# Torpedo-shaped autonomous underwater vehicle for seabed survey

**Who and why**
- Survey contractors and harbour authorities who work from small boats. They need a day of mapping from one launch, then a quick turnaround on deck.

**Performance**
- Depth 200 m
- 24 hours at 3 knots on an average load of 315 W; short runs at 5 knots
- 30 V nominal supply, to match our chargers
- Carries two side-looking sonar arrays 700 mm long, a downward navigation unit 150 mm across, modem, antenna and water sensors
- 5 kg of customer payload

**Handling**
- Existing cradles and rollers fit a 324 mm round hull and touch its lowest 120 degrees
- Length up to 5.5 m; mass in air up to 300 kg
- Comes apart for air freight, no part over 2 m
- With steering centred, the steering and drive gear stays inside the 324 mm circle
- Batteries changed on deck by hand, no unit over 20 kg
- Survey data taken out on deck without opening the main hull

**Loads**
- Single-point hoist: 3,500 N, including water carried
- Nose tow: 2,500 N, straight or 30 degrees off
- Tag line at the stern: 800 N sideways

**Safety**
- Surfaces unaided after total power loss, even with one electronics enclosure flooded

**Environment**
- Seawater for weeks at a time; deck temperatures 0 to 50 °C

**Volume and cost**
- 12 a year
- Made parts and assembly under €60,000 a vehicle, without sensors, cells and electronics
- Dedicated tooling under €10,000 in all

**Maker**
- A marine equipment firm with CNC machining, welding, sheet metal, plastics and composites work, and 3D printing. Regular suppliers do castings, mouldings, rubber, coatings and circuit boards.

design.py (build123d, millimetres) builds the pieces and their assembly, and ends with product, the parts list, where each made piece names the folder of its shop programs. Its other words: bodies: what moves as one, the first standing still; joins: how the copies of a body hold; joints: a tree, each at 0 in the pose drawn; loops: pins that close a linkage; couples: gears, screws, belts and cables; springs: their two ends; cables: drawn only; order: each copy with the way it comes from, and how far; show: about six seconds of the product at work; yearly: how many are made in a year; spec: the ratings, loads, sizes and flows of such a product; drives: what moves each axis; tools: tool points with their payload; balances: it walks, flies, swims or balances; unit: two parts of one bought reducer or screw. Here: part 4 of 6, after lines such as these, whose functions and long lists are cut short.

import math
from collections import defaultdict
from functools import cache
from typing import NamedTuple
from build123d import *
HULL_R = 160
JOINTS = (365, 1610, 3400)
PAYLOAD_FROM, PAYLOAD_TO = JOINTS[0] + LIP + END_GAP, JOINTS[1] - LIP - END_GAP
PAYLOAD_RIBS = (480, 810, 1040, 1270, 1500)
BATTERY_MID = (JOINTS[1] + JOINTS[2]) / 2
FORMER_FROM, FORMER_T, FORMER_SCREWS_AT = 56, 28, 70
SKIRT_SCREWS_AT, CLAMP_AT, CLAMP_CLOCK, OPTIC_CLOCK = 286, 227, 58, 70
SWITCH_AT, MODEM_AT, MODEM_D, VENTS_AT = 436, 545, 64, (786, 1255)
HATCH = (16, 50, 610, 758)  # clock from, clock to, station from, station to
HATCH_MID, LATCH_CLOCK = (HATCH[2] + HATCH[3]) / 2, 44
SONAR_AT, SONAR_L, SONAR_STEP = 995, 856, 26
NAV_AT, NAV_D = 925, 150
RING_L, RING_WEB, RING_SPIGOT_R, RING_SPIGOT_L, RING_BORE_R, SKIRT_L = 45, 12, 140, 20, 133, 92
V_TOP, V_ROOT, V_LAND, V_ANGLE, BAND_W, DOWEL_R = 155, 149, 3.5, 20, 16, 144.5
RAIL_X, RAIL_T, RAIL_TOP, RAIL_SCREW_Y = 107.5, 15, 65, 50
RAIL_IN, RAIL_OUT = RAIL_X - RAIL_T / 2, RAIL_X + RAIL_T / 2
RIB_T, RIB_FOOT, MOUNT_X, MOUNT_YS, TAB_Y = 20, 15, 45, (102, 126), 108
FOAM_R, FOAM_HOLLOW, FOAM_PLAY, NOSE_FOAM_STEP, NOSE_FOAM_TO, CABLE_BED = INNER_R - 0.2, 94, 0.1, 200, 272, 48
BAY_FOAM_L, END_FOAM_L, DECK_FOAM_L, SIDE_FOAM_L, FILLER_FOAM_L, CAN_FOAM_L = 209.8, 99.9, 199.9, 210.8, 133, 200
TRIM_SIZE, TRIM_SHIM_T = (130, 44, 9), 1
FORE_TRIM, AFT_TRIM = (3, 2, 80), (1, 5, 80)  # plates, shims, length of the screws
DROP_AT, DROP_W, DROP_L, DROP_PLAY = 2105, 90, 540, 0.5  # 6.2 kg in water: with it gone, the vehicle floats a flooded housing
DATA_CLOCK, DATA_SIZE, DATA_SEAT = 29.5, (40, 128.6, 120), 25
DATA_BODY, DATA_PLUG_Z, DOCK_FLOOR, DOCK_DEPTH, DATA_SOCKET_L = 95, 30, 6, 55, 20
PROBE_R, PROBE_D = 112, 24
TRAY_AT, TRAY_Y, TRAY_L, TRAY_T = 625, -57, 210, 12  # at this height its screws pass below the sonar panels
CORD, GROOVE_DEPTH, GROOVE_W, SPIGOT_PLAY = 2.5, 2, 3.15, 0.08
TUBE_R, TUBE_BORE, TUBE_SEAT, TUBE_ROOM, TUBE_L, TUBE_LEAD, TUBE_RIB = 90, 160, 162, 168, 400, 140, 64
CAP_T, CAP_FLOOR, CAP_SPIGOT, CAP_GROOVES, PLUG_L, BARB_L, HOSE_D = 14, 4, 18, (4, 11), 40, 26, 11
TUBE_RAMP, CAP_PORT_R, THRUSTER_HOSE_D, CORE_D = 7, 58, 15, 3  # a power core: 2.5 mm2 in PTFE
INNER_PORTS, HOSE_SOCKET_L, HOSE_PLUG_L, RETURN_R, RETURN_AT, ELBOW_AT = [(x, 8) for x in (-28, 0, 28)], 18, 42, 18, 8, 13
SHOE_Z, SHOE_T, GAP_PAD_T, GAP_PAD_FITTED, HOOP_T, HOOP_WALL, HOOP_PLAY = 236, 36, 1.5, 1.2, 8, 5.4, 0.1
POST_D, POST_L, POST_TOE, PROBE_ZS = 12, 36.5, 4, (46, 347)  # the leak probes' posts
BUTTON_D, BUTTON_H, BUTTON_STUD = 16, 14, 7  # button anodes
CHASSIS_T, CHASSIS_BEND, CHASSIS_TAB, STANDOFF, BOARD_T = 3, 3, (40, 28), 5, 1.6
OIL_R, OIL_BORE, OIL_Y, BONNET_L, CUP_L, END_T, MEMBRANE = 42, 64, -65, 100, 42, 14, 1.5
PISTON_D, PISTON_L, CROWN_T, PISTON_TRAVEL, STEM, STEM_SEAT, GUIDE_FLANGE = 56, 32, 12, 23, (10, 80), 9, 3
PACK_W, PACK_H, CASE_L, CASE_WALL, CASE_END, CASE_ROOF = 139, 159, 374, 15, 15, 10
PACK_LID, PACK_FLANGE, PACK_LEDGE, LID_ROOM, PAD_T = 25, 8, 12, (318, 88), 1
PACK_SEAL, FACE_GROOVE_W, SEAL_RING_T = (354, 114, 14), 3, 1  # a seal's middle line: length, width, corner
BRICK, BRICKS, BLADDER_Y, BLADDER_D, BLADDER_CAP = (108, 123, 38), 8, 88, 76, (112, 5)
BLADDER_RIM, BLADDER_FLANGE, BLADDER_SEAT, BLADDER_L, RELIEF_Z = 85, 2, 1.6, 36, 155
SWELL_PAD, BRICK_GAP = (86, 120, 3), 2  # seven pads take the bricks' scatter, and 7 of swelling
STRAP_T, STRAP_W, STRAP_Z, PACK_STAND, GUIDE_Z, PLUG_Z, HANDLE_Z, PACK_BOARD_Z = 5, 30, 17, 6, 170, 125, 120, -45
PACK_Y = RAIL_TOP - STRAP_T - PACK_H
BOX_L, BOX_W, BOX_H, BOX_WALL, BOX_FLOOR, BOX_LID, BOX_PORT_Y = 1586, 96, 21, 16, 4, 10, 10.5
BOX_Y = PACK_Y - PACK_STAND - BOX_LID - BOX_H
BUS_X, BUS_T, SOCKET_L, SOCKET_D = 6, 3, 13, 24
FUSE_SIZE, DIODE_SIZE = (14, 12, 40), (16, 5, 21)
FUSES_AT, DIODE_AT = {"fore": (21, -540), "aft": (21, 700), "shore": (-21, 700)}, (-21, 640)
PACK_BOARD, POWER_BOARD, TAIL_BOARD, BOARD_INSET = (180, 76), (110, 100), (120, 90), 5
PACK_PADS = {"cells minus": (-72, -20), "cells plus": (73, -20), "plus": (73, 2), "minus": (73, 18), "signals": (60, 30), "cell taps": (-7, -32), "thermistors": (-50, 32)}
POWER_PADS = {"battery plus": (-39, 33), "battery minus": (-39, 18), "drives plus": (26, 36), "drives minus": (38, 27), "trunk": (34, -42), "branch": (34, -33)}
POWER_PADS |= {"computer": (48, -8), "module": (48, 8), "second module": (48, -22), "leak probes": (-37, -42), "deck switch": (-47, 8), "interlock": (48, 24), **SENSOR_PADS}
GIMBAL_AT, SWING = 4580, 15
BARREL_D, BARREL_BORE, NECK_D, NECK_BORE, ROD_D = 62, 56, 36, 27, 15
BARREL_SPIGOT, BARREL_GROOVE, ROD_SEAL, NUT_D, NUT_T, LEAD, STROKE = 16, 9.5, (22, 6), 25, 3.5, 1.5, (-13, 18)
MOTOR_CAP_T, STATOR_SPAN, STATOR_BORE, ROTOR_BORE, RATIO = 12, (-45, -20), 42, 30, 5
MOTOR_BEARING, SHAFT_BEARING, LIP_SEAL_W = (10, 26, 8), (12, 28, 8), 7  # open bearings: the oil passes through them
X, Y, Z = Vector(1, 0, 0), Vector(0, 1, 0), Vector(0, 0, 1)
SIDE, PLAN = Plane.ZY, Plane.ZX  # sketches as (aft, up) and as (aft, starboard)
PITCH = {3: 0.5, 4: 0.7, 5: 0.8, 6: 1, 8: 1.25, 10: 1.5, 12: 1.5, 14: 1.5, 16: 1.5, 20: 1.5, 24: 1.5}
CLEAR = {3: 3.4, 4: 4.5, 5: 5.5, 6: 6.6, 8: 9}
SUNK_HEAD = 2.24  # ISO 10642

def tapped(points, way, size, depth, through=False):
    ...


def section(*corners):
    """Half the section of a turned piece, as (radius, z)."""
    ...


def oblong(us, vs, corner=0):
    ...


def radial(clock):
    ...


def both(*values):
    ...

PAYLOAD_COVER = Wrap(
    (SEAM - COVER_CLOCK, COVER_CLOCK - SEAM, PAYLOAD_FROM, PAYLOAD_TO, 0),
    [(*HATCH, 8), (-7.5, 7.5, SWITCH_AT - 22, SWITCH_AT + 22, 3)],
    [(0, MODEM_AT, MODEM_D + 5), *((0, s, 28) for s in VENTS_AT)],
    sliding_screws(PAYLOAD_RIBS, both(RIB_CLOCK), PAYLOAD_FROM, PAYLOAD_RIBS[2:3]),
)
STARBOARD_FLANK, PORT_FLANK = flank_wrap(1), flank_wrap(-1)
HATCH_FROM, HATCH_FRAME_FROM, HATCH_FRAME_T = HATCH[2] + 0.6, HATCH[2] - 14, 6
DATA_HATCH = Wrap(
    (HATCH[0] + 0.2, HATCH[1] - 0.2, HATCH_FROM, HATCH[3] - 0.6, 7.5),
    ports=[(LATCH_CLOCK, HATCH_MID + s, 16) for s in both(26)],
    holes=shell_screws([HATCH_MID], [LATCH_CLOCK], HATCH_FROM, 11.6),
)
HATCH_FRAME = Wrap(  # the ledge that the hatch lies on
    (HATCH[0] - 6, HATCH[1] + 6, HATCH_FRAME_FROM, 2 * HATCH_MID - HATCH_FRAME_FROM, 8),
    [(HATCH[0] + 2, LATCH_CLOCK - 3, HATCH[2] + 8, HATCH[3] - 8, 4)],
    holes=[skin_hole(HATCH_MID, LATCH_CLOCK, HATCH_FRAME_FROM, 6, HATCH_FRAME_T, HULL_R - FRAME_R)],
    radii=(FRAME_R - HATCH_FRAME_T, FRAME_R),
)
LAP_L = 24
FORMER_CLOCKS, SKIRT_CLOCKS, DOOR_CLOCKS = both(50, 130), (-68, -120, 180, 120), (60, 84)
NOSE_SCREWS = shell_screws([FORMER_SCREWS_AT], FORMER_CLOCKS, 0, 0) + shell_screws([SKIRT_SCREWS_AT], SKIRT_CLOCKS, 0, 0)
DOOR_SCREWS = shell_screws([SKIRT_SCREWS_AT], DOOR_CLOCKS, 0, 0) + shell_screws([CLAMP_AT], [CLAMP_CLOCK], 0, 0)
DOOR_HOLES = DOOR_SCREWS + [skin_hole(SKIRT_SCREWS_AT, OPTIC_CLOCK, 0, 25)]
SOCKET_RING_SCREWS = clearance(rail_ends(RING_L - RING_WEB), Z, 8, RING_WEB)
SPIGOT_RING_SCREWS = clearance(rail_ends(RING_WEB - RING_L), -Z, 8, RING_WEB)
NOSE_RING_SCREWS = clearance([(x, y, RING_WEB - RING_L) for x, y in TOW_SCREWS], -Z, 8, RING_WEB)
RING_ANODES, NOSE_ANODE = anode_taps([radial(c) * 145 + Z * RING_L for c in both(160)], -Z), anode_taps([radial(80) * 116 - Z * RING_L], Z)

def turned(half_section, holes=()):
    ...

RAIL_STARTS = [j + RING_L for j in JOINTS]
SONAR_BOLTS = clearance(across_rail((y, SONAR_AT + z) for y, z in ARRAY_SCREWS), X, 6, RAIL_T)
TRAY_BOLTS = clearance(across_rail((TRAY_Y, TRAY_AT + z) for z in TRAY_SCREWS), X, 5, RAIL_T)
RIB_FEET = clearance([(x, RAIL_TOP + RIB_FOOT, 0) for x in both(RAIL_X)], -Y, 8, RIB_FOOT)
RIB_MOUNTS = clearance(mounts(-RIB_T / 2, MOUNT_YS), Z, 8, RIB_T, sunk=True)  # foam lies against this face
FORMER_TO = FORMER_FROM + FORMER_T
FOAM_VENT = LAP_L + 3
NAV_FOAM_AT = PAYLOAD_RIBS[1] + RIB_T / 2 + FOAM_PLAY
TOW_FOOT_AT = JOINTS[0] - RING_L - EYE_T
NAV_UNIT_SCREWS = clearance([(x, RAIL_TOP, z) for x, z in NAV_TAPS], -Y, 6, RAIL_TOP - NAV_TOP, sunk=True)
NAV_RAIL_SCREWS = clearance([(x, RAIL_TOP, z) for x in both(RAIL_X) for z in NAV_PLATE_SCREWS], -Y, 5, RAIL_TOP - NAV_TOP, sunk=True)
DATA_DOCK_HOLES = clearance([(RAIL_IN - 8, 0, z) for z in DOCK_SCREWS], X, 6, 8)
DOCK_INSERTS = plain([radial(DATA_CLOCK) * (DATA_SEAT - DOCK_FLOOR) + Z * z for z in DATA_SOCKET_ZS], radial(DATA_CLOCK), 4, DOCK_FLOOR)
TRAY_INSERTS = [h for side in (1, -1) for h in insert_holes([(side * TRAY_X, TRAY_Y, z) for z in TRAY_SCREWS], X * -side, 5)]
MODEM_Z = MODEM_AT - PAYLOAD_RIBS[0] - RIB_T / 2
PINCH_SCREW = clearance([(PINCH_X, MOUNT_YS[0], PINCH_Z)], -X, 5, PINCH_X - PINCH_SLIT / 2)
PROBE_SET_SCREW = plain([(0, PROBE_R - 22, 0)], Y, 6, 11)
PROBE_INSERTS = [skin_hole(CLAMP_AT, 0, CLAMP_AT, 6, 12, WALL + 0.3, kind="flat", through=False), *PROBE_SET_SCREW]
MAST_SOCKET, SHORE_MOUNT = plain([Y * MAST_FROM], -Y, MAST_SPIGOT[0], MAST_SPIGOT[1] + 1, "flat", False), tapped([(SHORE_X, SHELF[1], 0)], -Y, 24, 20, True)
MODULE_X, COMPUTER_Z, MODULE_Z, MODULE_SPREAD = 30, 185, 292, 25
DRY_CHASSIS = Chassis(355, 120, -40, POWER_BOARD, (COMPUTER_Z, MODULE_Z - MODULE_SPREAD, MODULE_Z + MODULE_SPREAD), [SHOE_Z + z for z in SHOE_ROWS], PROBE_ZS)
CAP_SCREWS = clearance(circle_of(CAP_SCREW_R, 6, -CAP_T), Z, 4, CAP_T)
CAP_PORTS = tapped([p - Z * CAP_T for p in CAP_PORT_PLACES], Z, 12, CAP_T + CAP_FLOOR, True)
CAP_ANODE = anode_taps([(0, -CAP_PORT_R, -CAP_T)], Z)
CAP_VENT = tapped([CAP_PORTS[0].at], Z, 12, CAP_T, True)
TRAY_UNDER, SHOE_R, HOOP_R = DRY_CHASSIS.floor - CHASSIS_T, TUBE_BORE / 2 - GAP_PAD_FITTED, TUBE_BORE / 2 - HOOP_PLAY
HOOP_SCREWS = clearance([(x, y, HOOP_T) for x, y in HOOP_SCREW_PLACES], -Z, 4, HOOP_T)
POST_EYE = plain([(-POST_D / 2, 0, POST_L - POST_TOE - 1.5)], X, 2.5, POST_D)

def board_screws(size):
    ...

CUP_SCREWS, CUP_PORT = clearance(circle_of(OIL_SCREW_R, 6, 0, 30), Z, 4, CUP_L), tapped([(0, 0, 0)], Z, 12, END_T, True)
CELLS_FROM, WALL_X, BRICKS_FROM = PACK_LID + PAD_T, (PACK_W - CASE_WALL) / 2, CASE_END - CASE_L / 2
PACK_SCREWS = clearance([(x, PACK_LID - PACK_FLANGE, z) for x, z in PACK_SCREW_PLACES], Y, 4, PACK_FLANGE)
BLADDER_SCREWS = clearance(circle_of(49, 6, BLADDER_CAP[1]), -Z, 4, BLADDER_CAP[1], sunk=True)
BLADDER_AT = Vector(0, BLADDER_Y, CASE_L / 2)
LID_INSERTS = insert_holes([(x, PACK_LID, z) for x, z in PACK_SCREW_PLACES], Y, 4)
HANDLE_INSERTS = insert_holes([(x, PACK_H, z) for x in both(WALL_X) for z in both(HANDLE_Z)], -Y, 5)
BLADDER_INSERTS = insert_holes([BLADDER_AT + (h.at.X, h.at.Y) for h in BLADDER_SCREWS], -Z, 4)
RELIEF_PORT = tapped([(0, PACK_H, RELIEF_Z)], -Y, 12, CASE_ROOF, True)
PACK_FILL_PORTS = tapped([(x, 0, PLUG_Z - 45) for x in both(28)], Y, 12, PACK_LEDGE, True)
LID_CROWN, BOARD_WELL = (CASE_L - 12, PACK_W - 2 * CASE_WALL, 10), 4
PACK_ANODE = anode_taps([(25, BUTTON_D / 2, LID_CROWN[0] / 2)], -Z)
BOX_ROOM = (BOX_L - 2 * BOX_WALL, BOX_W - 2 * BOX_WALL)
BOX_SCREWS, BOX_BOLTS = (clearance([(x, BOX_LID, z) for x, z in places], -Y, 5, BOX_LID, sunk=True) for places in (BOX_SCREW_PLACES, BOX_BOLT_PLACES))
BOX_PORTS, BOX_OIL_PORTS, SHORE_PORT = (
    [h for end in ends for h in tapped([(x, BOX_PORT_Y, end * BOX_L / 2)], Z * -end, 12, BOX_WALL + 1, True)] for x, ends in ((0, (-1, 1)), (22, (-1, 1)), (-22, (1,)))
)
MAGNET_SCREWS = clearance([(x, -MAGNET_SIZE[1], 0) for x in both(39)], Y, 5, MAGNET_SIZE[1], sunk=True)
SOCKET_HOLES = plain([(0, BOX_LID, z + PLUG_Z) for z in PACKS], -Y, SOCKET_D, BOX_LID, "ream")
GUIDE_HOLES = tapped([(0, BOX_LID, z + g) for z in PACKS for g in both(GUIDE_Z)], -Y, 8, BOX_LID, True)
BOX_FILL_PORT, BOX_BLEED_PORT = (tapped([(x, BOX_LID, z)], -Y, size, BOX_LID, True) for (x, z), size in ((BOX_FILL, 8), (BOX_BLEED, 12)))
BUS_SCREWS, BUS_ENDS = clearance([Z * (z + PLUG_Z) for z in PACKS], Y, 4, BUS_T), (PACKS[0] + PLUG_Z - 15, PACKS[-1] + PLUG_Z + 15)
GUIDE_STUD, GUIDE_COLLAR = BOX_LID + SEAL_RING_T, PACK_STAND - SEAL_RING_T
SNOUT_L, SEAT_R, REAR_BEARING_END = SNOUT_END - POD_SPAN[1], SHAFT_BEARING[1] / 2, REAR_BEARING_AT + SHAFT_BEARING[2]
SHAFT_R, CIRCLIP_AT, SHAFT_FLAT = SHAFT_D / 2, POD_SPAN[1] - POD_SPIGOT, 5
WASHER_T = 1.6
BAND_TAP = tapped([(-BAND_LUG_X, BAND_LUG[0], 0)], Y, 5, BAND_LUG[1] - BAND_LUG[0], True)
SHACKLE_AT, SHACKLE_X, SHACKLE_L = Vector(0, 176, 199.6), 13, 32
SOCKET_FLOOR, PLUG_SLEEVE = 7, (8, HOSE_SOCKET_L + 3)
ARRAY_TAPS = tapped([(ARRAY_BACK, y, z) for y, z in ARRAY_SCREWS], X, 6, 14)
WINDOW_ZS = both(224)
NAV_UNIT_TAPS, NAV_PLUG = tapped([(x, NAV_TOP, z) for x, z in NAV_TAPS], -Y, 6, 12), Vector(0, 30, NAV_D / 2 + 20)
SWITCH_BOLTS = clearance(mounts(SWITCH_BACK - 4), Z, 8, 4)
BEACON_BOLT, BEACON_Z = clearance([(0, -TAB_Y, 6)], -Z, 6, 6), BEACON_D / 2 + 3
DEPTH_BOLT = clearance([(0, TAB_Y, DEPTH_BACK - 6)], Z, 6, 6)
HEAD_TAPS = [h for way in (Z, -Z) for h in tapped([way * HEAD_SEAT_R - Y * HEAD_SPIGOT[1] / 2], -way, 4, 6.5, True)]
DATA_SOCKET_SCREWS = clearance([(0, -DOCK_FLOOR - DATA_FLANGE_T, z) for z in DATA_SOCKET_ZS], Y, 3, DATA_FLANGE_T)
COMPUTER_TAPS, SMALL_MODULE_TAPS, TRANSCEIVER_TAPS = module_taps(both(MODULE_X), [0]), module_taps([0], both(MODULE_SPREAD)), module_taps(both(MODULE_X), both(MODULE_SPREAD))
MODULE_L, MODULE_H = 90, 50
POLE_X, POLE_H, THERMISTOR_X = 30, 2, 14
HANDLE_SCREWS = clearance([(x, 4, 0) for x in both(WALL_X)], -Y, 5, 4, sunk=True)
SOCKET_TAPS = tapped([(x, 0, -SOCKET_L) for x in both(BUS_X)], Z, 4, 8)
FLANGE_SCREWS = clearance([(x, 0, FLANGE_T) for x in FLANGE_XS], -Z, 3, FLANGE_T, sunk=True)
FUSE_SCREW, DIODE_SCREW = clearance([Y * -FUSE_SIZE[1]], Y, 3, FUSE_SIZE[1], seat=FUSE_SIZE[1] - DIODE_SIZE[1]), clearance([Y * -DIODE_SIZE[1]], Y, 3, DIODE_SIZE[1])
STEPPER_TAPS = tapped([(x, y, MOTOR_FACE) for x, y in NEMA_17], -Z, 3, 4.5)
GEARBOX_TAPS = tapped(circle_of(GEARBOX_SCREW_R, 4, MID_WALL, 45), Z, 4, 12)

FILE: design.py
def bearing_ring(size, outer):
    bore, d, width = size
    race = bore / 2 + 0.16 * (d - bore)
    a, b = (race + 0.3, d / 2) if outer else (bore / 2, race)
    return turned(section((a, 0, 0.45), (b, 0, 0.45), (b, width, 0.45), (a, width, 0.45)))


def make_motor_bearing_outer():
    return bearing_ring(MOTOR_BEARING, True)


def make_motor_bearing_inner():
    return bearing_ring(MOTOR_BEARING, False)


def make_shaft_bearing_outer():
    return bearing_ring(SHAFT_BEARING, True)


def make_shaft_bearing_inner():
    return bearing_ring(SHAFT_BEARING, False)


def make_shaft_seal():
    a, b, w = SHAFT_R, SEAT_R, LIP_SEAL_W
    return turned(section((a + 1.5, 0), (b - 0.5, 0), (b, 0.7), (b, w - 0.7), (b - 0.5, w), (b - 2, w), (b - 2, 2), (a + 2.6, 2), (a + 2.6, w - 0.5), (a + 1.5, w - 0.5), (a, 5), (a + 1.4, 2)))


def make_rod_seal():
    a, b = ROD_D / 2 - 0.02, ROD_SEAL[0] / 2
    return turned(section((a + 0.2, 0), (b - 0.2, 0), (b, 4.1), (b - 0.5, 5), (b - 1.2, 5), ((a + b) / 2, 2.7), (a + 1.2, 5), (a + 0.5, 5), (a, 4.1)))


def make_circlip():
    with BuildPart() as clip:
        with BuildSketch():
            with Locations((0, 0.36)):
                Circle(7.2)
            add(oblong((-5, 5), (-8.6, -4), 1.5))
            Circle(5.75, mode=Mode.SUBTRACT)
            add(oblong((-1.65, 1.65), (-10, 0)), mode=Mode.SUBTRACT)
        extrude(amount=1)
    return clip.part


# ---- Parts lists

ALLOY, SHEET_ALLOY, STAINLESS, STEEL, ACETAL = "aluminium 6061-T6", "aluminium 5052-H32", "stainless steel 316", "mild steel S235", "acetal (POM)"
MADE = {
    name: (material, finish)
    for material, finish, names in (
        ("ABS", "#f0c814 plastic", "Nose shell, Nose door, Payload cover, Starboard flank, Port flank, Data hatch, Hatch frame, Lap tab, Battery cover, Battery belly, Tail cover, Tail belly"),
        (ALLOY, "black anodised aluminium", "Nose ring, Socket ring, Spigot ring, Payload rail, Battery rail, Tail rail, Arch rib, Bridge rib, Battery frame, Lift cheek, Nav bracket, Modem clamp"),
        (ALLOY, "black anodised aluminium", "Housing tube, Housing cap, Blank cap, Compensator plate, Controller can, Controller lid, Pack lid, Junction box, Junction lid, Pack strap, Bladder cover"),
        (ALLOY, "black anodised aluminium", "Actuator body, Actuator cap, Thruster carrier, Motor cap, Bearing housing"),
        (ALLOY, "anodised aluminium", "Tail plate, Tail bulkhead, Tail arm, Gimbal ring, Pitch lug, Anchor lug, Yaw arm"),
        (ALLOY, "aluminium", "Heat shoe"),
        (SHEET_ALLOY, "aluminium", "Dry chassis, Tail chassis"),
        (SHEET_ALLOY, "#b4281e paint", "Recess liner"),
        (STAINLESS, "stainless steel", "Tow eye, Tow foot, Lift eye, Lift bolt, Tail eye, Tail foot"),
        (STAINLESS, "stainless steel", "Guide pin, Actuator rod, Seal plate, Retainer, Rotor shaft, Propeller shaft, Compensator spring"),
        (ACETAL, "black plastic", "Lift spacer, Antenna foot, Compensator bonnet, Compensator cup, Compensator piston, Spring guide, Probe post"),
        ("phenolic laminate", "#7a4a24 plastic", "Chassis hoop"),
        (STEEL, "#f0c814 paint", "Drop weight"),
        ("ABS", "black plastic", "Nose former, Payload tray"),
        ("ABS", "#34383e plastic", "Pack case"),
        ("HDPE", "black plastic", "Sonar panel"),
        (ALLOY, "#e8531c paint", "Antenna mast"),
        (ACETAL, "#27479c plastic", "Duct"),
        ("PA12", "#27479c plastic", "Stator hub, Stator vane"),
        ("PA12", "black plastic", "Data dock, Probe clamp"),
        ("ASA", "black plastic", "Propeller"),
        ("foam", "#e9dfc4 plastic", "Nose foam, Bay foam, End foam, Deck foam, Shoulder foam, Strap foam, Side foam, Filler foam, Bilge foam, Joint foam, Can foam, Bridge foam, Trim foam, Tail liner"),
        ("foam", "#e9dfc4 plastic", "Nav foam, Stern foam, Cheek foam, Right cone foam, Left cone foam"),
        ("rubber NBR", "black rubber", "Cell pad"),
        ("foam", "black rubber", "Swell pad"),
        ("copper", "copper", "Bus bar"),
        ("FR4", "green", "Power board, Tail board"),
        ("FR4", "red", "Pack board"),
    )
    for name in names.split(", ")
}


def male(d, z0, z1, way=Z):
    return [{"male": True, "d": d, "pitch": PITCH[d], "from": list(way * z0), "to": list(way * z1)}]


def female(holes):
    return [{"male": False, "d": h.d, "pitch": PITCH[h.d], "from": list(h.at), "to": list(h.at + h.way * h.depth)} for h in holes]


def union_nut(size):
    return female(tapped([Z * PLUG_SLEEVE[0]], Z, size, HOSE_SOCKET_L - PLUG_SLEEVE[0]))


def unit(name, material, finish, grams, threads=(), **more):
    return {"bought": name, "material": material, "finish": finish, "grams": grams, **({"threads": threads} if threads else {}), **more}


PLANNED_THREADS = {
    "Antenna foot": female(SHORE_MOUNT),
    "Guide pin": male(8, -2.5, -GUIDE_STUD),
    "Junction lid": female(GUIDE_HOLES),
}
SONAR, SHACKLE = "side-looking sonar array 700 mm with two acoustic windows", "dee shackle 10 mm with screw pin, stainless"
STEPPER = "NEMA 17 stepper motor 2 A 0.55 N m with 32-turn absolute encoder (analogue), thrust bearings, lead screw Tr8x1.5 and nut, 500 N"
MOTOR = "frameless brushless motor 60 x 25, 30 V 17 A, 1 N m at 4000 rpm, Hall sensors"
SWITCH = "sealed two-pole reed switch 30 V 1 A with a steel keeper for its key"
GEARBOX = f"planetary gearbox 60 mm, {RATIO}:1, 14 N m"
BALL_LOCK = "ball lock pin 8 x 40, round handle, stainless, 28 kN double shear"
BOUGHT = {
    "Band half": unit("half of a V-band clamp 320", STAINLESS, "stainless steel", 360, female(BAND_TAP)),
    "Dowel": {"bought": "ISO2338 4x16", "finish": "stainless steel"},
    "Washer": {"bought": "ISO7089 M6", "finish": "stainless steel"},
    "Trim weight": unit("lead trim plate 130 x 44 x 9, coated", "lead", "dark grey paint", 570),
    "Trim shim": unit("lead trim plate 130 x 44 x 1, coated", "lead", "dark grey paint", 63),
    "Lock nut": {"bought": "ISO7040 M8", "finish": "stainless steel"},
    "Standoff": {"bought": "STANDOFF M3x8"},
    "Piston stem": {"bought": f"ISO2338 {STEM[0]}x{STEM[1]}", "finish": "stainless steel"},
    "Lock pin": unit(BALL_LOCK, "stainless steel 304", "stainless steel", 24),
    "Lock handle": unit(BALL_LOCK, "PA6", "black plastic", 5.9),
    "Lock button": unit(BALL_LOCK, "aluminium", "red", 0.81),
    "Lift washer": {"bought": "ISO7089 M24", "finish": "stainless steel"},
    "Spring pin": unit("slotted spring pin ISO 8752 6 x 36, A4", STAINLESS, "stainless steel", 5),
    "Flange screw": unit("flanged button head screw ISO 7380-2 M5x12, A4, with locking patch", STAINLESS, "stainless steel", 3, male(5, 0, -12)),
    "Shackle": unit(SHACKLE, STAINLESS, "stainless steel", 85),
    "Shackle pin": unit(SHACKLE, STAINLESS, "stainless steel", 35),
    "Anode": unit("zinc anode 110 x 44 x 18, bolt-on", "zinc", "zinc", 590),
    "Button anode": unit("zinc button anode 16 x 14 with M5 stud", "zinc", "zinc", 20, male(5, 0, -BUTTON_STUD)),
    "Wet connector": unit("wet-mate bulkhead connector M12 with O-ring and keyed plug, 12 pins in screened pairs, 4 A", "rubber CR", "black rubber", 45, male(12, 0, -12)),
    "Power connector": unit("wet-mate bulkhead connector M12 with O-ring and keyed plug, 2 pins of 30 A and 4 for signals", "rubber CR", "red rubber", 50, male(12, 0, -12)),
    "Coax connector": unit("subsea coaxial bulkhead connector M12 with O-ring and 12.7 mm plug, 50 ohm, 3 GHz", STAINLESS, "stainless steel", 40, male(12, 0, -12)),
    "Shore plug": unit("wet-mate charging connector, 2 pins of 30 A and 4 for signals, moulded on its cable, M24 mount, with dummy plug", "rubber CR", "black rubber", 70, male(24, 0, -12)),
    "Fuse holder": unit("holder with blade fuse 30 A 58 V", "PA6-GF30", "black plastic", 14),
    "Shore diode": unit("Schottky diode 60 V 30 A in an insulated case", "PPS-GF40", "black plastic", 6),
    "Port plug": unit("screw plug DIN 908 M12x1.5 with seal", STAINLESS, "stainless steel", 14, male(12, 0, -12)),
    "Hose barb": unit("hose fitting M12x1.5 for 8 mm bore, with O-ring and crimp sleeve", STAINLESS, "stainless steel", 20, male(12, 0, -10)),
    "Thruster barb": unit("hose fitting M14x1.5 for 12 mm bore, with O-ring and crimp sleeve", STAINLESS, "stainless steel", 28, male(14, 0, -8)),
    "Hose elbow": unit("adjustable hose elbow M12x1.5 for 8 mm bore, with O-ring and crimp sleeve", STAINLESS, "stainless steel", 32, male(12, 0, -10)),
    "Return bend": unit("swept hose fitting, 180 degrees, on a swivel stud M12x1.5, for 8 mm bore, with O-ring and crimp sleeve", STAINLESS, "stainless steel", 42, male(12, 0, -10)),
    "Hose socket": unit("oil-through bulkhead connector M12 for oil-filled hose, keyed, 8 pins of 4 A", STAINLESS, "stainless steel", 24, male(12, 0, -10) + male(16, PLUG_SLEEVE[0], HOSE_SOCKET_L)),
    "Hose plug": unit("oil-through plug for 8 mm hose, keyed, 8 pins of 4 A, with O-ring, union nut and crimp sleeve", STAINLESS, "stainless steel", 28, union_nut(16)),
    "Thruster socket": unit("oil-through bulkhead connector M14 for oil-filled hose, keyed, 3 pins of 25 A and 5 for signals", STAINLESS, "stainless steel", 32, male(14, 0, -8) + male(20, PLUG_SLEEVE[0], HOSE_SOCKET_L)),
    "Thruster plug": unit("oil-through plug for 12 mm hose, keyed, 3 pins of 25 A and 5 for signals, with O-ring, union nut and crimp sleeve", STAINLESS, "stainless steel", 42, union_nut(20)),
    "Gap pad": unit("thermal gap pad 132 x 35 x 1.5, 3 W/mK, tacky on one face and slip-faced on the other", "silicone", "grey rubber", 18),
    "Board bumper": unit("self-adhesive bumper 10 x 4, hard and oil-proof", "polyurethane", "black plastic", 0.4),
    "Fill valve": unit("self-sealing fill coupling M8 with O-ring and cap", STAINLESS, "stainless steel", 18, male(8, 0, -8)),
    "Relief valve": unit("pressure relief valve M12x1.5 with O-ring, opens at 0.3 bar", ACETAL, "black plastic", 10, male(12, 0, -CASE_ROOF)),
    "Box relief valve": unit("pressure relief valve M12x1.5 with O-ring, opens at 0.5 bar", ACETAL, "black plastic", 11, male(12, 0, -12)),
    "Sealing screw": unit("sealing cap screw M3x10 with an O-ring under its head", STAINLESS, "stainless steel", 1, male(3, 0, -10)),
    "Seal ring": unit("bonded seal M8, 8.7 x 14 x 1", STAINLESS, "stainless steel", 0.6),
    "Pack seal": unit("O-ring 288 x 2.5, NBR 70", "rubber NBR", "black rubber", 5.4),
    "Junction seal": unit("O-ring cord 2.5, NBR 70, vulcanised to a ring 3240 long", "rubber NBR", "black rubber", 19),
    "Sonar array": unit(SONAR, "polyurethane", "#8d9094 plastic", 2600, female(ARRAY_TAPS)),
    "Sonar window": unit(SONAR, "polyurethane", "black plastic", 75),
    "Navigation unit": unit("inertial navigation unit with Doppler velocity log, 24 V 20 W", ALLOY, "grey paint", 5500, female(NAV_UNIT_TAPS)),
    "Acoustic modem": unit("acoustic modem 24 V 10 W", ALLOY, "#b9bcc0 paint", 850),
    "Modem transducer": unit("acoustic modem 24 V 10 W", "polyurethane", "black plastic", 60),
    "Deck switch": unit(SWITCH, "polyurethane", "#2a2a2c plastic", 166),
    "Switch keeper": unit(SWITCH, "steel", "black paint", 4),
    "Magnet key": unit("potted neodymium magnet key 40 x 14 x 7", "neodymium magnet", "#55575a plastic", 18),
    "Release magnet": unit("permanent electromagnet 500 N, potted in a steel cup, lets go on a 9 V pulse", "steel and neodymium magnet", "black paint", 450),
    "Recovery beacon": unit("locator pinger 37.5 kHz with its own lithium cell, pressure switch and release watchdog", ALLOY, "#e8531c paint", 170),
    "Depth sensor": unit("pressure and temperature sensor 30 bar, 12 V", "titanium grade 2", "dark grey paint", 75),
    "Fluorometer": unit("turbidity and fluorescence sensor M24, 12 V", ACETAL, "#7a2018 plastic", 90, male(24, -6, -25)),
    "Sound speed probe": unit("sound speed probe 12 V", "titanium grade 2", "grey paint", 140),
    "Data module": unit("sealed removable data module 12 V 8 W", ALLOY, "dark grey paint", 950),
    "Data socket": unit("flanged wet-mate socket with lead, 12 pins, for Ethernet and 12 V", "rubber CR", "black rubber", 30),
    "Antenna head": unit("potted GPS, Iridium and Wi-Fi antenna with triplexer, metal spigot and coaxial lead; strobe on its own cell", "polyurethane", "#a9adb0 plastic", 330, female(HEAD_TAPS)),
    "Computer": unit("fanless computer 12 V 25 W, four Ethernet ports", ALLOY, "black anodised aluminium", 600, female(COMPUTER_TAPS)),
    "Network switch": unit("Ethernet switch 12 V 3 W", ALLOY, "blue paint", 220, female(SMALL_MODULE_TAPS)),
    "Radio module": unit("GPS, Iridium and Wi-Fi module 12 V 6 W with one antenna port", ALLOY, "aluminium", 280, female(SMALL_MODULE_TAPS)),
    "Sonar transceiver": unit("sonar transceiver 24 V 45 W", ALLOY, "aluminium", 800, female(TRANSCEIVER_TAPS)),
    "Cell brick": unit("potted lithium-polymer cell block 3.7 V 64 Ah with thermistor", "polyurethane", "#2e2420 plastic", 1300),
    "Oil bladder": unit("compensation bladder 76 x 38", "rubber NBR", "black rubber", 32),
    "Pack handle": unit("carrying handle 124 mm", "PA6", "black plastic", 25),
    "Battery plug": unit("flanged blind-mate battery plug with O-ring, 6 pins, 30 A", "PPS-GF40", "black plastic", 28),
    "Battery socket": unit("flanged blind-mate battery socket with O-ring, 6 pins, 30 A", "PPS-GF40", "black plastic", 33, female(SOCKET_TAPS)),
    "Diaphragm": unit("rolling diaphragm 64 x 56", "rubber NBR", "black rubber", 15),
    "Pivot screw": unit("shoulder screw 10 x 12, M8, ISO 7379, A4, with locking patch to DIN 267-27", STAINLESS, "stainless steel", 22, male(8, -3, -13)),
    "Long pivot screw": unit("shoulder screw 10 x 30, M8, ISO 7379, A4, with locking patch to DIN 267-27", STAINLESS, "stainless steel", 33, male(8, -3, -13)),
    "Eye screw": unit("shoulder screw 8 x 16, M6, ISO 7379, A4, with locking patch to DIN 267-27", STAINLESS, "stainless steel", 14, male(6, -2.5, -11)),
    "Pivot bush": unit("polymer flanged bush 10 x 12 x 12", ACETAL, "white plastic", 0.8),
    "Eye bush": unit("polymer flanged bush 8 x 10 x 10", ACETAL, "white plastic", 0.5),
    "Rod bush": unit("polymer flanged bush 15 x 17 x 12", ACETAL, "white plastic", 1.1),
    "Rod seal": unit("hydraulic rod seal 15 x 22 x 5, polyurethane u-cup, 400 bar", "polyurethane 93 shore a", "blue", 1.1),
    "Shaft seal": unit("rotary shaft seal 12 x 28 x 7, type A, nbr", "rubber NBR", "black rubber", 7),
    "Circlip": unit("shaft circlip DIN 471 12 x 1, groove 11.5 x 1.1", "spring steel", "blackened spring steel", 0.5, flexible=True),
    "Stepper motor": unit(STEPPER, "steel", "black paint", 380, female(STEPPER_TAPS)),
    "Lead screw": unit(STEPPER, "stainless steel 304", "stainless steel", 32),
    "Lead nut": unit(STEPPER, "brass C360", "brass", 16),
    "Motor stator": unit(MOTOR, "electrical steel", "copper", 330),
    "Motor rotor": unit(MOTOR, "steel", "blackened steel", 115),
    "Gearbox case": unit(GEARBOX, "steel", "steel", 620, female(GEARBOX_TAPS)),
    "Gearbox input": unit(GEARBOX, "steel", "steel", 45),
    "Gearbox output": unit(GEARBOX, "steel", "steel", 115),
    "Motor bearing outer": {"bought": "BEARING 6000"},
    "Motor bearing inner": {"bought": "BEARING 6000"},
    "Shaft bearing outer": {"bought": "BEARING 6001"},
    "Shaft bearing inner": {"bought": "BEARING 6001"},
}
STANDARDS = {"Cap screw": "ISO4762", "Button screw": "ISO7380", "Sunk screw": "ISO10642", "Set screw": "ISO4026", "Insert": "INSERT", "O-ring": "ORING"}


# ---- Assembly

HULL = Location(Plane((0, 0, HULL_R), x_dir=-X, z_dir=Y))  # hull axes on the floor
HERE, FLIP, ROLL, UP, DOWN = Location(), Rot(0, 180, 0), Rot(0, 0, 180), Rot(-90, 0, 0), Rot(90, 0, 0)
GIMBAL = Pos(Z * GIMBAL_AT)
PLACES, BODIES, GROUPS, JOINS, CABLES, SPRINGS = defaultdict(list), defaultdict(list, hull=[]), [], [], [], []


def at(z, x=0, y=0):
    return Pos(x, y, z)


def facing(point, way):
    return Location(Plane(point, z_dir=way))


def clocked(clock):
    return Rot(0, 0, -clock)


def sided(holes, side):
    """The same holes, entered from the other side if side is -1."""
    return [h._replace(at=Vector(side * h.at.X, h.at.Y, h.at.Z), way=h.way * side) for h in holes]


def sides(length):
    """A starboard block, and the same turned end for end to port."""
    return (1, HERE), (-1, at(length) * FLIP)


class Bench:
    """What is put together in one frame, step by step. A way is the side that a piece comes from."""

    def __init__(self, name, frame=HERE, body="hull"):
        self.name, self.frame, self.body, self.steps = name, frame, body, []

    def point(self, point):
        return [round(v, 3) for v in (HULL * self.frame * Pos(point)).position]

    def way(self, way):
        return [round(v, 5) for v in (HULL * self.frame * Pos(way)).position - (HULL * self.frame).position]

    def aside(self, name, place=HERE, body=None):
        return Bench(f"{self.name} {name}", self.frame * place, body or self.body)

    def copy(self, name, place=HERE, body=None):
        PLACES[name].append(HULL * self.frame * place)
        BODIES[body or self.body].append(copy := f"{name}-{len(PLACES[name])}")
        return copy

    def step(self, copies, way=None, travel=400, **how):
        self.steps.append({"put": copies, **({"from": self.way(way), "travel": travel} if way else {}), **how})
        return copies

    def put(self, name, place=HERE, way=None, travel=400, body=None, **joins):
        (copy,) = self.step([self.copy(name, place, body)], way, travel)
        JOINS.extend([copy, other, kind] for kind, other in joins.items())
        return copy

    def several(self, name, places, way, travel=400, **joins):
        added = self.step([self.copy(name, place) for place in places], way, travel)
        JOINS.extend([copy, other, kind] for copy in added for kind, other in joins.items())
        return added

    def fit(self, other, way=None, travel=400, **how):
        GROUPS.append({"group": other.name, "steps": other.steps})
        self.step(["@" + other.name], way, travel, **how)

    def screw_in(self, name, holes, place=HERE, body=None, travel=14):
        alike, local = defaultdict(list), self.aside("", place, body)
        for hole in holes:
            sunk = (hole.sink - SUNK_HEAD * max(size for size in CLEAR if size < hole.d)) / 2 if hole.sink else hole.seat[1]
            alike[tuple(local.way(-hole.way))].append(local.copy(name, facing(hole.at + hole.way * sunk, -hole.way)))
        self.steps += [{"put": copies, "from": list(way), "travel": travel} for way, copies in alike.items()]

    def screws(self, head, size, length, holes, place=HERE, body=None):
        self.screw_in(f"{head} screw M{size}x{length}", holes, place, body, length + 30)

    def inserts(self, size, length, holes, host, place=HERE, body=None):
        local = self.aside("", place, body)
        for hole in holes:
            local.put(f"Insert M{size}x{length}", facing(hole.at, -hole.way), -hole.way, 30, press=host)
        self.steps += local.steps

    def o_ring(self, bore, groove):
        self.step([self.copy(f"O-ring {bore - 2 * GROOVE_DEPTH}x{CORD}", at(groove + GROOVE_W / 2))], Z, 30)

    def shell(self, name, place, way, holes, glued=()):
        """Screws a shell on; glued: the pieces, with their places, that are glued into it first."""
        if glued:
            skin = self.aside(name.lower())
            sheet = skin.put(name, place)
            for piece, where in glued:
                skin.put(piece, where, -way, glue=sheet)
            self.fit(skin, way)
        else:
            self.put(name, place, way)
        self.screw_in("Flange screw", holes, place, travel=40)

    def eye(self, name, place, foot, foot_place, way):
        welded = self.aside(name.lower())
        welded.put(name, place, way, 100, weld=welded.put(foot, foot_place))
        self.fit(welded, way, 100)

    def by(self, point, way):
        """A point of a cable."""
        return [self.body, self.point(point), self.way(way)]

    def port(self, hole, length=PLUG_L, place=HERE):
        """Where a cable leaves the fitting in a hole; with a negative length, on the inside."""
        return self.aside("", place).by(hole.at - hole.way * length, hole.way * -math.copysign(1, length))

    def through(self, hole):
        """Where a lead leaves its oil tube and runs in through the hose fitting."""
        return [self.by(hole.at + hole.way * s, hole.way) for s in (-BARB_L, 10)]


def cable(d, start, *rest, finish="black rubber"):
    """From one terminal by way of points to another; a terminal is given with the way out of it."""
    *between, (body, point, way) = rest
    CABLES.append({"d": d, "finish": finish, "through": [start, *between, [body, point, [-v for v in way]]]})


def add_ribs(bench, stations, turn=HERE, face=HERE):
    bench.several("Arch rib", [at(s) * turn * face for s in stations], -Y if turn is ROLL else Y)
    bench.screws("Cap", 8, 30, [h._replace(at=h.at + Z * s) for s in stations for h in RIB_FEET], turn)


def add_trim(bench, rib, plates, shims, length):
    keel, bolts, z = bench.aside("", rib), RIB_MOUNTS[2:], RIB_T / 2
    keel.screws("Sunk", 8, length, bolts)
    for name, thick in [("Trim shim", TRIM_SHIM_T)] * shims + [("Trim weight", TRIM_SIZE[2])] * plates:
        keel.put(name, at(z), Z, length)
        z += thick
    keel.several("Lock nut", [at(z, h.at.X, h.at.Y) for h in bolts], Z, 70)
    bench.steps += keel.steps


def start_section(name, joint, rail):
    bench = Bench(name)
    bench.put("Socket ring", at(joint))
    rails = bench.several(rail, [at(joint + RING_L, x) for x in both(RAIL_X)], Z, 50)
    bench.screws("Cap", 8, 30, SOCKET_RING_SCREWS, at(joint))
    if joint != JOINTS[-1]:
        bench.screw_in("Button anode", RING_ANODES, at(joint))
    return bench, dict(zip((1, -1), rails))


def end_section(bench, joint):
    ring = bench.put("Spigot ring", at(joint), Z)
    bench.screws("Cap", 8, 30, SPIGOT_RING_SCREWS, at(joint))
    bench.put("Dowel", at(joint - 8, y=DOWEL_R), Z, 20, press=ring)


def bare_tray(cap, name, chassis, depth):
    bench = cap.aside("chassis", at(depth))
    sheet = bench.put(name)
    JOINS.extend([post, sheet, "press"] for post in bench.several("Standoff", [facing(h.at, Y) for h in chassis.posts], -Y, 20))
    return bench


def add_board(tray, chassis, name):
    place = Pos(chassis.board_at) * Location(PLAN)
    tray.put(name, place, Y, 50)
    tray.screws("Cap", 3, 8, board_screws(chassis.board), place)


def post_place(hole):
    return at(hole.at.Z, y=TRAY_UNDER) * DOWN


def add_probe_post(tray, hole):
    tray.put("Probe post", post_place(hole), -Y, 20)
    tray.screws("Button", 4, 12, [hole])


def dry_chassis(cap, modules):
    tray = bare_tray(cap, "Dry chassis", DRY_CHASSIS, CAP_FLOOR)
    shoe = tray.aside("shoe", at(SHOE_Z))
    shoe.put("Gap pad", HERE, -Y, 40, glue=shoe.put("Heat shoe"))
    for turn, way in ((HERE, Z), (FLIP, -Z)):
        shoe.put("Chassis hoop", turn * at(SHOE_T / 2), way, 30)
        shoe.screws("Cap", 4, 16, HOOP_SCREWS, turn * at(SHOE_T / 2))
    tray.fit(shoe, Z, 200)
    tray.screws("Cap", 4, 10, DRY_CHASSIS.shoe_screws)
    tray.put("Computer", at(COMPUTER_Z, y=DRY_CHASSIS.floor), Z, 250)
    for module, x in modules:
        tray.put(module, at(MODULE_Z, x, DRY_CHASSIS.floor), Z, 150)
    tray.screws("Cap", 4, 10, DRY_CHASSIS.module_screws)
    for hole in DRY_CHASSIS.probe_screws:
        add_probe_post(tray, hole)
    add_board(tray, DRY_CHASSIS, "Power board")
    wire_modules(tray, modules)
    wire_leak_probes(tray)
    return tray


def pad(tray, chassis, place, over=0, aft=0):
    return tray.by(chassis.board_at + Vector(place[1], BOARD_T + over, place[0] + aft), -Z if aft else Y)


def wire_modules(tray, modules):
    top = DRY_CHASSIS.floor + MODULE_H
    cable(3, pad(tray, DRY_CHASSIS, POWER_PADS["computer"]), tray.by((POWER_PADS["computer"][1], top - 18, COMPUTER_Z - MODULE_L / 2), -Z), finish="red rubber")
    for _, x in modules:
        place = POWER_PADS["second module" if x < 0 else "module"]
        over = [tray.by((place[1], top + y, z), way) for y, z, way in ((0, 117, Y), (20, 137, Z), (20, 245, Z), (0, 265, Y))]
        cable(3, pad(tray, DRY_CHASSIS, place), *over, finish="red rubber")
        cable(4, *(tray.by((place[1], top - 25, z + way * MODULE_L / 2), Z * way) for z, way in ((COMPUTER_Z, 1), (MODULE_Z, -1))), finish="blue rubber")


def wire_leak_probes(tray):
    """Two pairs on one plug run over the chassis' port edge, one to each end of the tube's bilge."""
    (u, v), edge = POWER_PADS["leak probes"], -DRY_CHASSIS.width / 2 - 3
    z, y = DRY_CHASSIS.board_at.Z + u, DRY_CHASSIS.floor + 16
    ways = [tray.by((v - 10, y, z + 4), -X)], [tray.by((v - 10, y, z), -X), *(tray.by((edge, y, s), Z) for s in (z + 14, PROBE_ZS[1] - 16))]
    for hole, way in zip(DRY_CHASSIS.probe_screws, ways):
        down = tray.by((edge, DRY_CHASSIS.floor, hole.at.Z), -Y)
        cable(2, pad(tray, DRY_CHASSIS, (u, v)), *way, down, tray.by((-48, -55, hole.at.Z), Vector(1, -0.6, 0)), tray.port(POST_EYE[0], 0, post_place(hole)))


MODULE_TOP = DRY_CHASSIS.floor + MODULE_H
MODULE_SOCKETS = {  # place, way out, colour of the lead
    "port array": ((-52, 0, MODULE_Z - MODULE_L / 2), -Z, "grey"),
    "starboard array": ((52, 0, MODULE_Z - MODULE_L / 2), -Z, "grey"),
    "Ethernet 1": ((-30, 0, COMPUTER_Z - MODULE_L / 2), -Z, "blue"),
    "Ethernet 2": ((30, 0, COMPUTER_Z - MODULE_L / 2), -Z, "blue"),
    "Ethernet 3": ((-28, MODULE_TOP, COMPUTER_Z + 30), Y, "blue"),
    "switch": ((-MODULE_X - 12, MODULE_TOP, MODULE_Z), Y, "blue"),
    "radio": ((MODULE_X + 16, MODULE_TOP, MODULE_Z), Y, "white"),
}
CORE_COLOURS = {"plus": "red", "minus": "black"}
FEEDER = ("battery minus", "battery plus")
PAYLOAD_WIRING = {0: ["port array"], 1: ["sensor 1"], 2: ["trunk", "Ethernet 3"], 3: ["Ethernet 1", "sensor 2"], 4: ["sensor 3"]}  # what each port is wired to
PAYLOAD_WIRING |= {5: ["sensor 4", "Ethernet 2"], 6: ["starboard array"], 7: ["deck switch"], 8: ["sensor 5"], 9: ["branch", *FEEDER]}
MAIN_WIRING = {2: ["trunk", "switch"], 3: [*FEEDER, "interlock"], 4: ["branch"], 5: ["radio"], 6: ["drives minus", "drives plus"]}


def connector_for(leads):
    return "Coax connector" if "radio" in leads else "Power connector" if any(lead.endswith("plus") for lead in leads) else "Wet connector"


def wire_port(cap, tray, hole, leads):
    for n, to in enumerate(leads):
        start = cap.port(hole, -12, Pos(X * (n - (len(leads) - 1) / 2) * 4))
        if to in MODULE_SOCKETS:
            point, way, colour = MODULE_SOCKETS[to]
            over = [tray.by(Vector(point) + Y * 24 - Z * 24, Z)] if way is Y else []
            cable(4, start, *over, tray.by(point, way), finish=f"{colour} rubber")
        else:
            cable(CORE_D, start, pad(tray, DRY_CHASSIS, POWER_PADS[to]), finish=f"{CORE_COLOURS.get(to.split()[-1], 'grey')} rubber")


def sealed_cap(housing, name, place, spare_ports):
    cap = housing.aside(name.lower(), place)
    cap.put(name)
    for groove in CAP_GROOVES:
        cap.o_ring(TUBE_SEAT, groove)
    cap.screw_in("Button anode", CAP_ANODE)
    cap.screw_in("Port plug", spare_ports)
    return cap


def dry_housing(name, station, modules, wiring):
    housing, rear = Bench(name, at(station - TUBE_LEAD)), at(TUBE_L) * FLIP
    housing.put("Housing tube")
    cap = sealed_cap(housing, "Housing cap", HERE, [h for k, h in enumerate(CAP_PORTS) if k not in wiring])
    chassis = dry_chassis(cap, modules)
    for k, leads in wiring.items():
        cap.screw_in(connector_for(leads), [CAP_PORTS[k]])
        wire_port(cap, chassis, CAP_PORTS[k], leads)
    cap.fit(chassis, Z)
    cap.screws("Cap", 5, 12, DRY_CHASSIS.screws, at(CAP_FLOOR))
    for end, place, way in ((cap, HERE, -Z), (sealed_cap(housing, "Blank cap", rear, CAP_VENT), rear, Z)):
        housing.fit(end, way)
        housing.screws("Cap", 4, 25, CAP_SCREWS, place)
    return housing

def compensator(name, frame, fitting):
    oil = Bench(name, frame)
    oil.put("Compensator bonnet")
    oil.put("Spring guide", at(END_T), Z, 120)
    spring = oil.put("Compensator spring", at(END_T + GUIDE_FLANGE), Z, 120)
    SPRINGS.append({"copy": spring, "from": ["hull", oil.point(Z * (END_T + GUIDE_FLANGE))], "to": ["hull", oil.point(Z * (BONNET_L - CROWN_T))]})
    piston = oil.aside("piston", at(BONNET_L) * FLIP)
    piston.put("Piston stem", at(CROWN_T - STEM_SEAT), Z, 40, press=piston.put("Compensator piston"))
    oil.fit(piston, Z, 100)
    oil.put("Diaphragm", at(BONNET_L), Z, 40)
    oil.put("Compensator cup", CUP, Z, 40)
    oil.screws("Cap", 4, 55, CUP_SCREWS, CUP)
    oil.put(fitting, CUP * FLIP, Z, 14)
    return oil


PROBE = at(CLAMP_AT) * clocked(CLAMP_CLOCK)
OPTIC = facing(DOOR_HOLES[-1].at, -DOOR_HOLES[-1].way)


def nose_unit():
    nose = Bench("nose")
    ring = nose.put("Nose ring", at(JOINTS[0]))
    nose.put("Dowel", at(JOINTS[0] - 8, y=DOWEL_R), Z, 20, press=ring)
    nose.eye("Tow eye", HERE, "Tow foot", at(TOW_FOOT_AT), -Z)
    nose.screws("Cap", 8, 25, NOSE_RING_SCREWS, at(JOINTS[0]))
    nose.screw_in("Button anode", NOSE_ANODE, at(JOINTS[0]))
    nose.screw_in("Fluorometer", DOOR_HOLES[-1:], travel=90)
    dome = nose.aside("dome")
    dome.put("Nose shell")
    former = dome.put("Nose former", at(FORMER_FROM), Z)
    dome.screws("Button", 5, 16, NOSE_SCREWS[: len(FORMER_CLOCKS)])
    dome.put("Nose foam", at(FORMER_TO), Z, glue=former)
    nose.fit(dome, -Z)
    nose.screws("Button", 5, 16, NOSE_SCREWS[len(FORMER_CLOCKS) :])
    holder = nose.aside("probe", PROBE)
    holder.inserts(5, 8, PROBE_INSERTS, holder.put("Probe clamp"))
    holder.put("Sound speed probe", Pos(Y * PROBE_R), X, 120)
    holder.screws("Set", 5, 10, PROBE_SET_SCREW)
    door = nose.aside("door")
    door.put("Nose door")
    door.fit(holder, -radial(CLAMP_CLOCK), 100)
    door.screws("Button", 5, 16, DOOR_SCREWS[-1:])
    nose.fit(door, -DOOR_HOLES[-1].way, 200)
    nose.screws("Button", 5, 16, DOOR_SCREWS[:-1])
    nose.put("Shackle", Pos(SHACKLE_AT), -Z, 200, "shackle")
    nose.put("Shackle pin", Pos(SHACKLE_AT), -X, 60, "shackle")
    return nose


DATA = at(HATCH_MID) * clocked(DATA_CLOCK) * Pos(Y * DATA_SEAT)
BEACON, DROP = at(PAYLOAD_RIBS[-1] + RIB_T / 2), at(DROP_AT, y=BOX_Y)


def payload_section():
    bay, rails = start_section("payload section", JOINTS[0], "Payload rail")
    for side, turn in ((1, HERE), (-1, FLIP)):
        sonar = bay.aside(f"sonar {side}", at(SONAR_AT, side * RAIL_OUT) * turn)
        sonar.put("Sonar panel")
        sonar.step([sonar.copy("Sonar array"), *(sonar.copy("Sonar window", at(z)) for z in WINDOW_ZS)], X, 80)
        bay.fit(sonar, X * side, 80)
        bay.screws("Cap", 6, 40, sided(SONAR_BOLTS, side), Pos(X * side * RAIL_X))
    dock = bay.aside("dock")
    dock.inserts(3, DOCK_FLOOR, DOCK_INSERTS, dock.put("Data dock", at(HATCH_MID)), at(HATCH_MID))
    dock.put("Data socket", DATA, -radial(DATA_CLOCK), 40)
    dock.screws("Cap", 3, 10, DATA_SOCKET_SCREWS, DATA)
    bay.fit(dock, Y)
    bay.several("Washer", [at(HATCH_MID) * facing(h.at, -X) for h in DATA_DOCK_HOLES], -X, 60)
    bay.screws("Cap", 6, 20, DATA_DOCK_HOLES, at(HATCH_MID, -WASHER_T))
    add_ribs(bay, PAYLOAD_RIBS, ROLL, FLIP)
    add_trim(bay, at(PAYLOAD_RIBS[1]) * ROLL * FLIP, *FORE_TRIM)
    bay.put("Recovery beacon", BEACON, -Y, 100)
    bay.screws("Cap", 6, 20, BEACON_BOLT, BEACON)
    nav = bay.aside("navigation", at(NAV_AT))
    nav.put("Navigation unit")
    nav.put("Nav bracket", HERE, Y, 30)
    nav.screws("Sunk", 6, 20, NAV_UNIT_SCREWS)
    bay.fit(nav, Y)
    bay.screws("Sunk", 5, 20, NAV_RAIL_SCREWS, at(NAV_AT))
    bay.fit(dry_housing("payload housing", PAYLOAD_RIBS[3], [("Sonar transceiver", 0)], PAYLOAD_WIRING), Y)
    add_ribs(bay, PAYLOAD_RIBS)
    end_section(bay, JOINTS[1])
    bay.several("Joint foam", [at(PAYLOAD_RIBS[0] - RIB_T / 2 - FILLER_FOAM_L - 2) * turn for _, turn in sides(FILLER_FOAM_L)], -Z, 150, glue="Socket ring-2")
    bay.put("Depth sensor", at(VENTS_AT[0]), Y)
    bay.screws("Cap", 6, 20, DEPTH_BOLT, at(VENTS_AT[0]))
    clamp = bay.put("Modem clamp", at(MODEM_AT - MODEM_Z), Y)
    bay.step([bay.copy(name, at(SWITCH_AT)) for name in ("Deck switch", "Switch keeper")], Y)
    bay.screws("Cap", 8, 40, SWITCH_BOLTS, at(SWITCH_AT))
    modem, _ = bay.step([bay.copy(name, at(MODEM_AT) * UP) for name in ("Acoustic modem", "Modem transducer")], Y)
    JOINS.append([modem, clamp, "clamp"])
    bay.screws("Cap", 5, 30, PINCH_SCREW, at(MODEM_AT - MODEM_Z))
    starts = [s + RIB_T / 2 + FOAM_PLAY for s in PAYLOAD_RIBS]
    tray = bay.aside("tray", at(TRAY_AT))
    tray.inserts(5, 8, TRAY_INSERTS, tray.put("Payload tray"))
    bay.fit(tray, -Y)
    for side in (1, -1):
        bay.screws("Cap", 5, 25, sided(TRAY_BOLTS, -side), Pos(X * side * RAIL_X))
    bay.several("Bay foam", [at(s) * ROLL for s in starts[2:4]], -Y, glue=rails[1])
    bay.put("Bay foam", at(starts[0]) * ROLL, -Y)  # the flanks hold it, and it lifts out to let the payload tray down
    bay.put("Trim foam", at(PAYLOAD_RIBS[1] - RIB_T / 2) * ROLL * FLIP, -Y)  # the flanks hold it, and it lifts out to bare the trim screws
    bay.put("Nav foam", at(NAV_FOAM_AT), -Y, glue=rails[1])
    bay.put("Shoulder foam", at(starts[0] + BAY_FOAM_L) * FLIP, Y, glue=rails[-1])
    for side, turn in ((1, HERE), (-1, ROLL)):
        for s in (RAIL_STARTS[0], JOINTS[1] - RING_L - FILLER_FOAM_L):
            bay.put("Filler foam", at(s) * turn, X * side, 100, glue=rails[side])
    bay.several("Bay foam", [at(s) for s in starts[1:4]], Y)
    for name, wrap, way, turn in (("Starboard flank", STARBOARD_FLANK, X, HERE), ("Port flank", PORT_FLANK, -X, at(LAP_L) * FLIP)):
        tabs = [("Lap tab", at(s - (RIB_T + FOAM_VENT + LAP_L) / 2) * turn) for s in PAYLOAD_RIBS]
        bay.shell(name, at(PAYLOAD_FROM), way, wrap.holes, tabs)
    cover = bay.aside("cover")
    ledge = cover.put("Hatch frame", at(HATCH_FRAME_FROM), -radial(DATA_CLOCK), 100, glue=cover.put("Payload cover", at(PAYLOAD_FROM)))
    cover.inserts(5, HATCH_FRAME_T, HATCH_FRAME.holes, ledge, at(HATCH_FRAME_FROM))
    bay.fit(cover, Y)
    bay.screw_in("Flange screw", PAYLOAD_COVER.holes, at(PAYLOAD_FROM), travel=40)
    bay.put("Data module", DATA, radial(DATA_CLOCK))
    bay.put("Data hatch", at(HATCH_FROM), radial((HATCH[0] + HATCH[1]) / 2))
    bay.screws("Sunk", 5, 12, DATA_HATCH.holes, at(HATCH_FROM))
    return bay


def wire_junction_box(box, lid):
    """Each plus lead that leaves the bus passes a fuse; a diode keeps the bus off the shore plug's pins."""
    bar_y, red = BOX_LID - SOCKET_L - BUS_T / 2, "red rubber"
    bar = lambda side, end: lid.by((side * BUS_X, bar_y, BUS_ENDS[end > 0]), Z * end)
    tip = lambda place, size, end: lid.by((place[0], -size[1] / 2, place[1] + end * size[2] / 2), Z * end)
    for name, hole, end in (("fore", BOX_PORTS[0], -1), ("aft", BOX_PORTS[1], 1), ("shore", SHORE_PORT[0], 1)):
        plus = math.copysign(2.5, FUSES_AT[name][0])
        cable(CORE_D, box.port(hole, -12, Pos(X * plus)), tip(FUSES_AT[name], FUSE_SIZE, end), finish=red)
        cable(CORE_D, box.port(hole, -12, Pos(X * -plus)), bar(-1, end))
    cable(CORE_D, tip(FUSES_AT["fore"], FUSE_SIZE, 1), bar(1, -1), finish=red)
    cable(CORE_D, tip(FUSES_AT["shore"], FUSE_SIZE, -1), tip(DIODE_AT, DIODE_SIZE, 1), finish=red)
    for place, size in ((FUSES_AT["aft"], FUSE_SIZE), (DIODE_AT, DIODE_SIZE)):  # soldered under the plus bar
        under = [lid.by((x, bar_y - 7, place[1] - z), -Z) for x, z in ((place[0], 45), (BUS_X, 90))]
        cable(CORE_D, tip(place, size, -1), *under, lid.by((BUS_X, bar_y - (BUS_T + CORE_D) / 2, place[1] - 120), Z), finish=red)
    line = [lid.by((0, BOX_LID - SOCKET_L - 1, z), Z) for z in (*(h.at.Z for h in SOCKET_HOLES), BUS_ENDS[1] + 6)]
    shore = lambda x: box.port(SHORE_PORT[0], -12, Pos(x, 3))
    cable(2, box.port(BOX_PORTS[0], -12, Pos(Y * 3)), *line, shore(-1), finish="blue rubber")  # the packs' serial line and wake wire
    cable(2, shore(1), box.by((-10, BOX_PORT_Y, BOX_ROOM[0] / 2 - 7), X), box.port(BOX_PORTS[1], -12, Pos(Y * 3)), finish="white rubber")  # the shore interlock


def junction_box():
    """Evacuated at the bleed plug and filled at the valve, to its compensator's mid stroke: that takes 65 mL either way, and 25 K ask for 34."""
    box = Bench("junction box", at(BATTERY_MID, y=BOX_Y))
    box.put("Junction box")
    box.screw_in("Power connector", BOX_PORTS + SHORE_PORT)
    box.screw_in("Hose barb", BOX_OIL_PORTS[:1])
    box.screw_in("Box relief valve", BOX_OIL_PORTS[1:])
    box.put("Release magnet", at(DROP_AT - BATTERY_MID), -Y, 30)
    box.screws("Sunk", 5, 25, MAGNET_SCREWS, at(DROP_AT - BATTERY_MID))
    box.put("Junction seal", Pos(Y * BOX_H) * IN_GROOVE, Y, 30)
    lid = box.aside("lid", BOX_TOP)
    lid.put("Junction lid")
    for hole in SOCKET_HOLES:
        lid.put("Battery socket", Pos(hole.at) * UP, Y, 30)
        lid.screws("Sunk", 3, 8, FLANGE_SCREWS, Pos(hole.at) * UP)
    lid.several("Seal ring", [Pos(h.at) * UP for h in GUIDE_HOLES], Y, 30)
    lid.screw_in("Guide pin", GUIDE_HOLES, Pos(Y * SEAL_RING_T))
    for x in both(BUS_X):
        lid.put("Bus bar", Pos(x, BOX_LID - SOCKET_L - BUS_T), -Y, 30)
        lid.screws("Cap", 4, 10, BUS_SCREWS, Pos(x, BOX_LID - SOCKET_L - BUS_T))
    for name, holes, (x, z) in (*(("Fuse holder", FUSE_SCREW, place) for place in FUSES_AT.values()), ("Shore diode", DIODE_SCREW, DIODE_AT)):
        lid.put(name, at(z, x), -Y, 30)
        lid.screws("Cap", 3, 10, holes, at(z, x))
    wire_junction_box(box, lid)
    box.fit(lid, Y, 50)
    box.screws("Sunk", 5, 20, BOX_SCREWS, BOX_TOP)
    box.screw_in("Fill valve", BOX_FILL_PORT, BOX_TOP)
    box.screw_in("Port plug", BOX_BLEED_PORT, BOX_TOP)
    return box


BOX_TOP, IN_GROOVE = Pos(Y * BOX_H), Pos(Y * (CORD / 2 - GROOVE_DEPTH))


def battery_pack(number, z):
    pack = Bench(f"pack {number}", at(BATTERY_MID + z, y=PACK_Y))
    case = pack.put("Pack case")
    pack.inserts(4, 8, LID_INSERTS + BLADDER_INSERTS, case)
    pack.inserts(5, 8, HANDLE_INSERTS, case)
    bricks = [BRICKS_FROM + BRICK[2] / 2 + k * (BRICK[2] + BRICK_GAP) for k in range(BRICKS)]
    stack = pack.aside("cells", Pos(Y * CELLS_FROM))  # squeezed to length between two slip sheets
    brick = stack.put("Cell brick", at(bricks[0]))
    for s in bricks[1:]:
        stack.put("Swell pad", at(s - (BRICK[2] + BRICK_GAP) / 2, y=BRICK[1] / 2), Z, 20, glue=brick)
        brick = stack.put("Cell brick", at(s), Z, 20)
    pack.fit(stack, -Y, 150)
    pack.put("Cell pad", Pos(Y * PACK_LID), -Y, 30)
    lid = pack.aside("lid")
    well = lid.put("Pack lid")
    lid.put("Pack seal", Pos(Y * PACK_LID) * IN_GROOVE, Y, 30)
    lid.put("Battery plug", at(PLUG_Z) * DOWN, -Y, 30)
    lid.screws("Sunk", 3, 8, FLANGE_SCREWS, at(PLUG_Z) * DOWN)
    lid.screw_in("Button anode", PACK_ANODE)
    board_place = at(PACK_BOARD_Z, y=PACK_LEDGE) * Location(PLAN)
    lid.put("Board bumper", board_place * Pos(PACK_PADS["cell taps"]) * Pos(0, 9, -BOARD_WELL), Y, 30, glue=well)  # backs the board while that plug is pushed in
    lid.put("Pack board", board_place, Y, 30)
    lid.screws("Cap", 3, 8, board_screws(PACK_BOARD), board_place)
    pole = lambda k, side: pack.by((side * POLE_X, CELLS_FROM - POLE_H, bricks[k]), Z)
    for k in range(BRICKS - 1):
        CABLES.append({"d": 3, "finish": "copper", "through": [pole(k, (-1) ** k), pole(k + 1, (-1) ** k)]})
    lug = {name: pack.by((v, PACK_LEDGE + BOARD_T + 1.5, PACK_BOARD_Z + u), Z * math.copysign(1, u)) for name, (u, v) in PACK_PADS.items()}
    cable(3, pole(0, -1), lug["cells minus"])
    cable(3, lug["cells plus"], pack.by((-POLE_X, CELLS_FROM - POLE_H, bricks[-1]), -Z), finish="red rubber")
    for k, s in enumerate(bricks):  # a tap from each link, and each brick's thermistor
        for name, x in [("thermistors", THERMISTOR_X)] + [("cell taps", (-1) ** k * POLE_X)] * (k < BRICKS - 1):
            u, v = PACK_PADS[name]
            start, end = Vector(v, PACK_LEDGE + BOARD_T + 1.5, PACK_BOARD_Z + u + 2 * k - BRICKS + 1), Vector(x, CELLS_FROM - POLE_H, s)
            way = (end - start).normalized()
            cable(1, pack.by(start, way), pack.by(end, -way), finish="white rubber")
    for name, x, finish in (("plus", -6, "red rubber"), ("minus", 0, "black rubber"), ("signals", 6, "blue rubber")):
        cable(3, lug[name], pack.by((x, PACK_LEDGE + 10, PLUG_Z - 10), Z), pack.by((x, PACK_LEDGE, PLUG_Z), Y), finish=finish)
    pack.fit(lid, -Y, 50)
    pack.screws("Cap", 4, 16, PACK_SCREWS)
    pack.put("Oil bladder", Pos(BLADDER_AT - Z * BLADDER_SEAT), Z, 70)
    pack.put("Bladder cover", Pos(BLADDER_AT), Z, 20)
    pack.screws("Sunk", 4, 12, BLADDER_SCREWS, Pos(BLADDER_AT))
    pack.screw_in("Relief valve", RELIEF_PORT)
    pack.screw_in("Port plug", PACK_FILL_PORTS)
    for s in both(HANDLE_Z):
        pack.put("Pack handle", at(s, y=PACK_H), Y, 30)
        pack.screws("Sunk", 5, 12, HANDLE_SCREWS, at(s, y=PACK_H))
    return pack
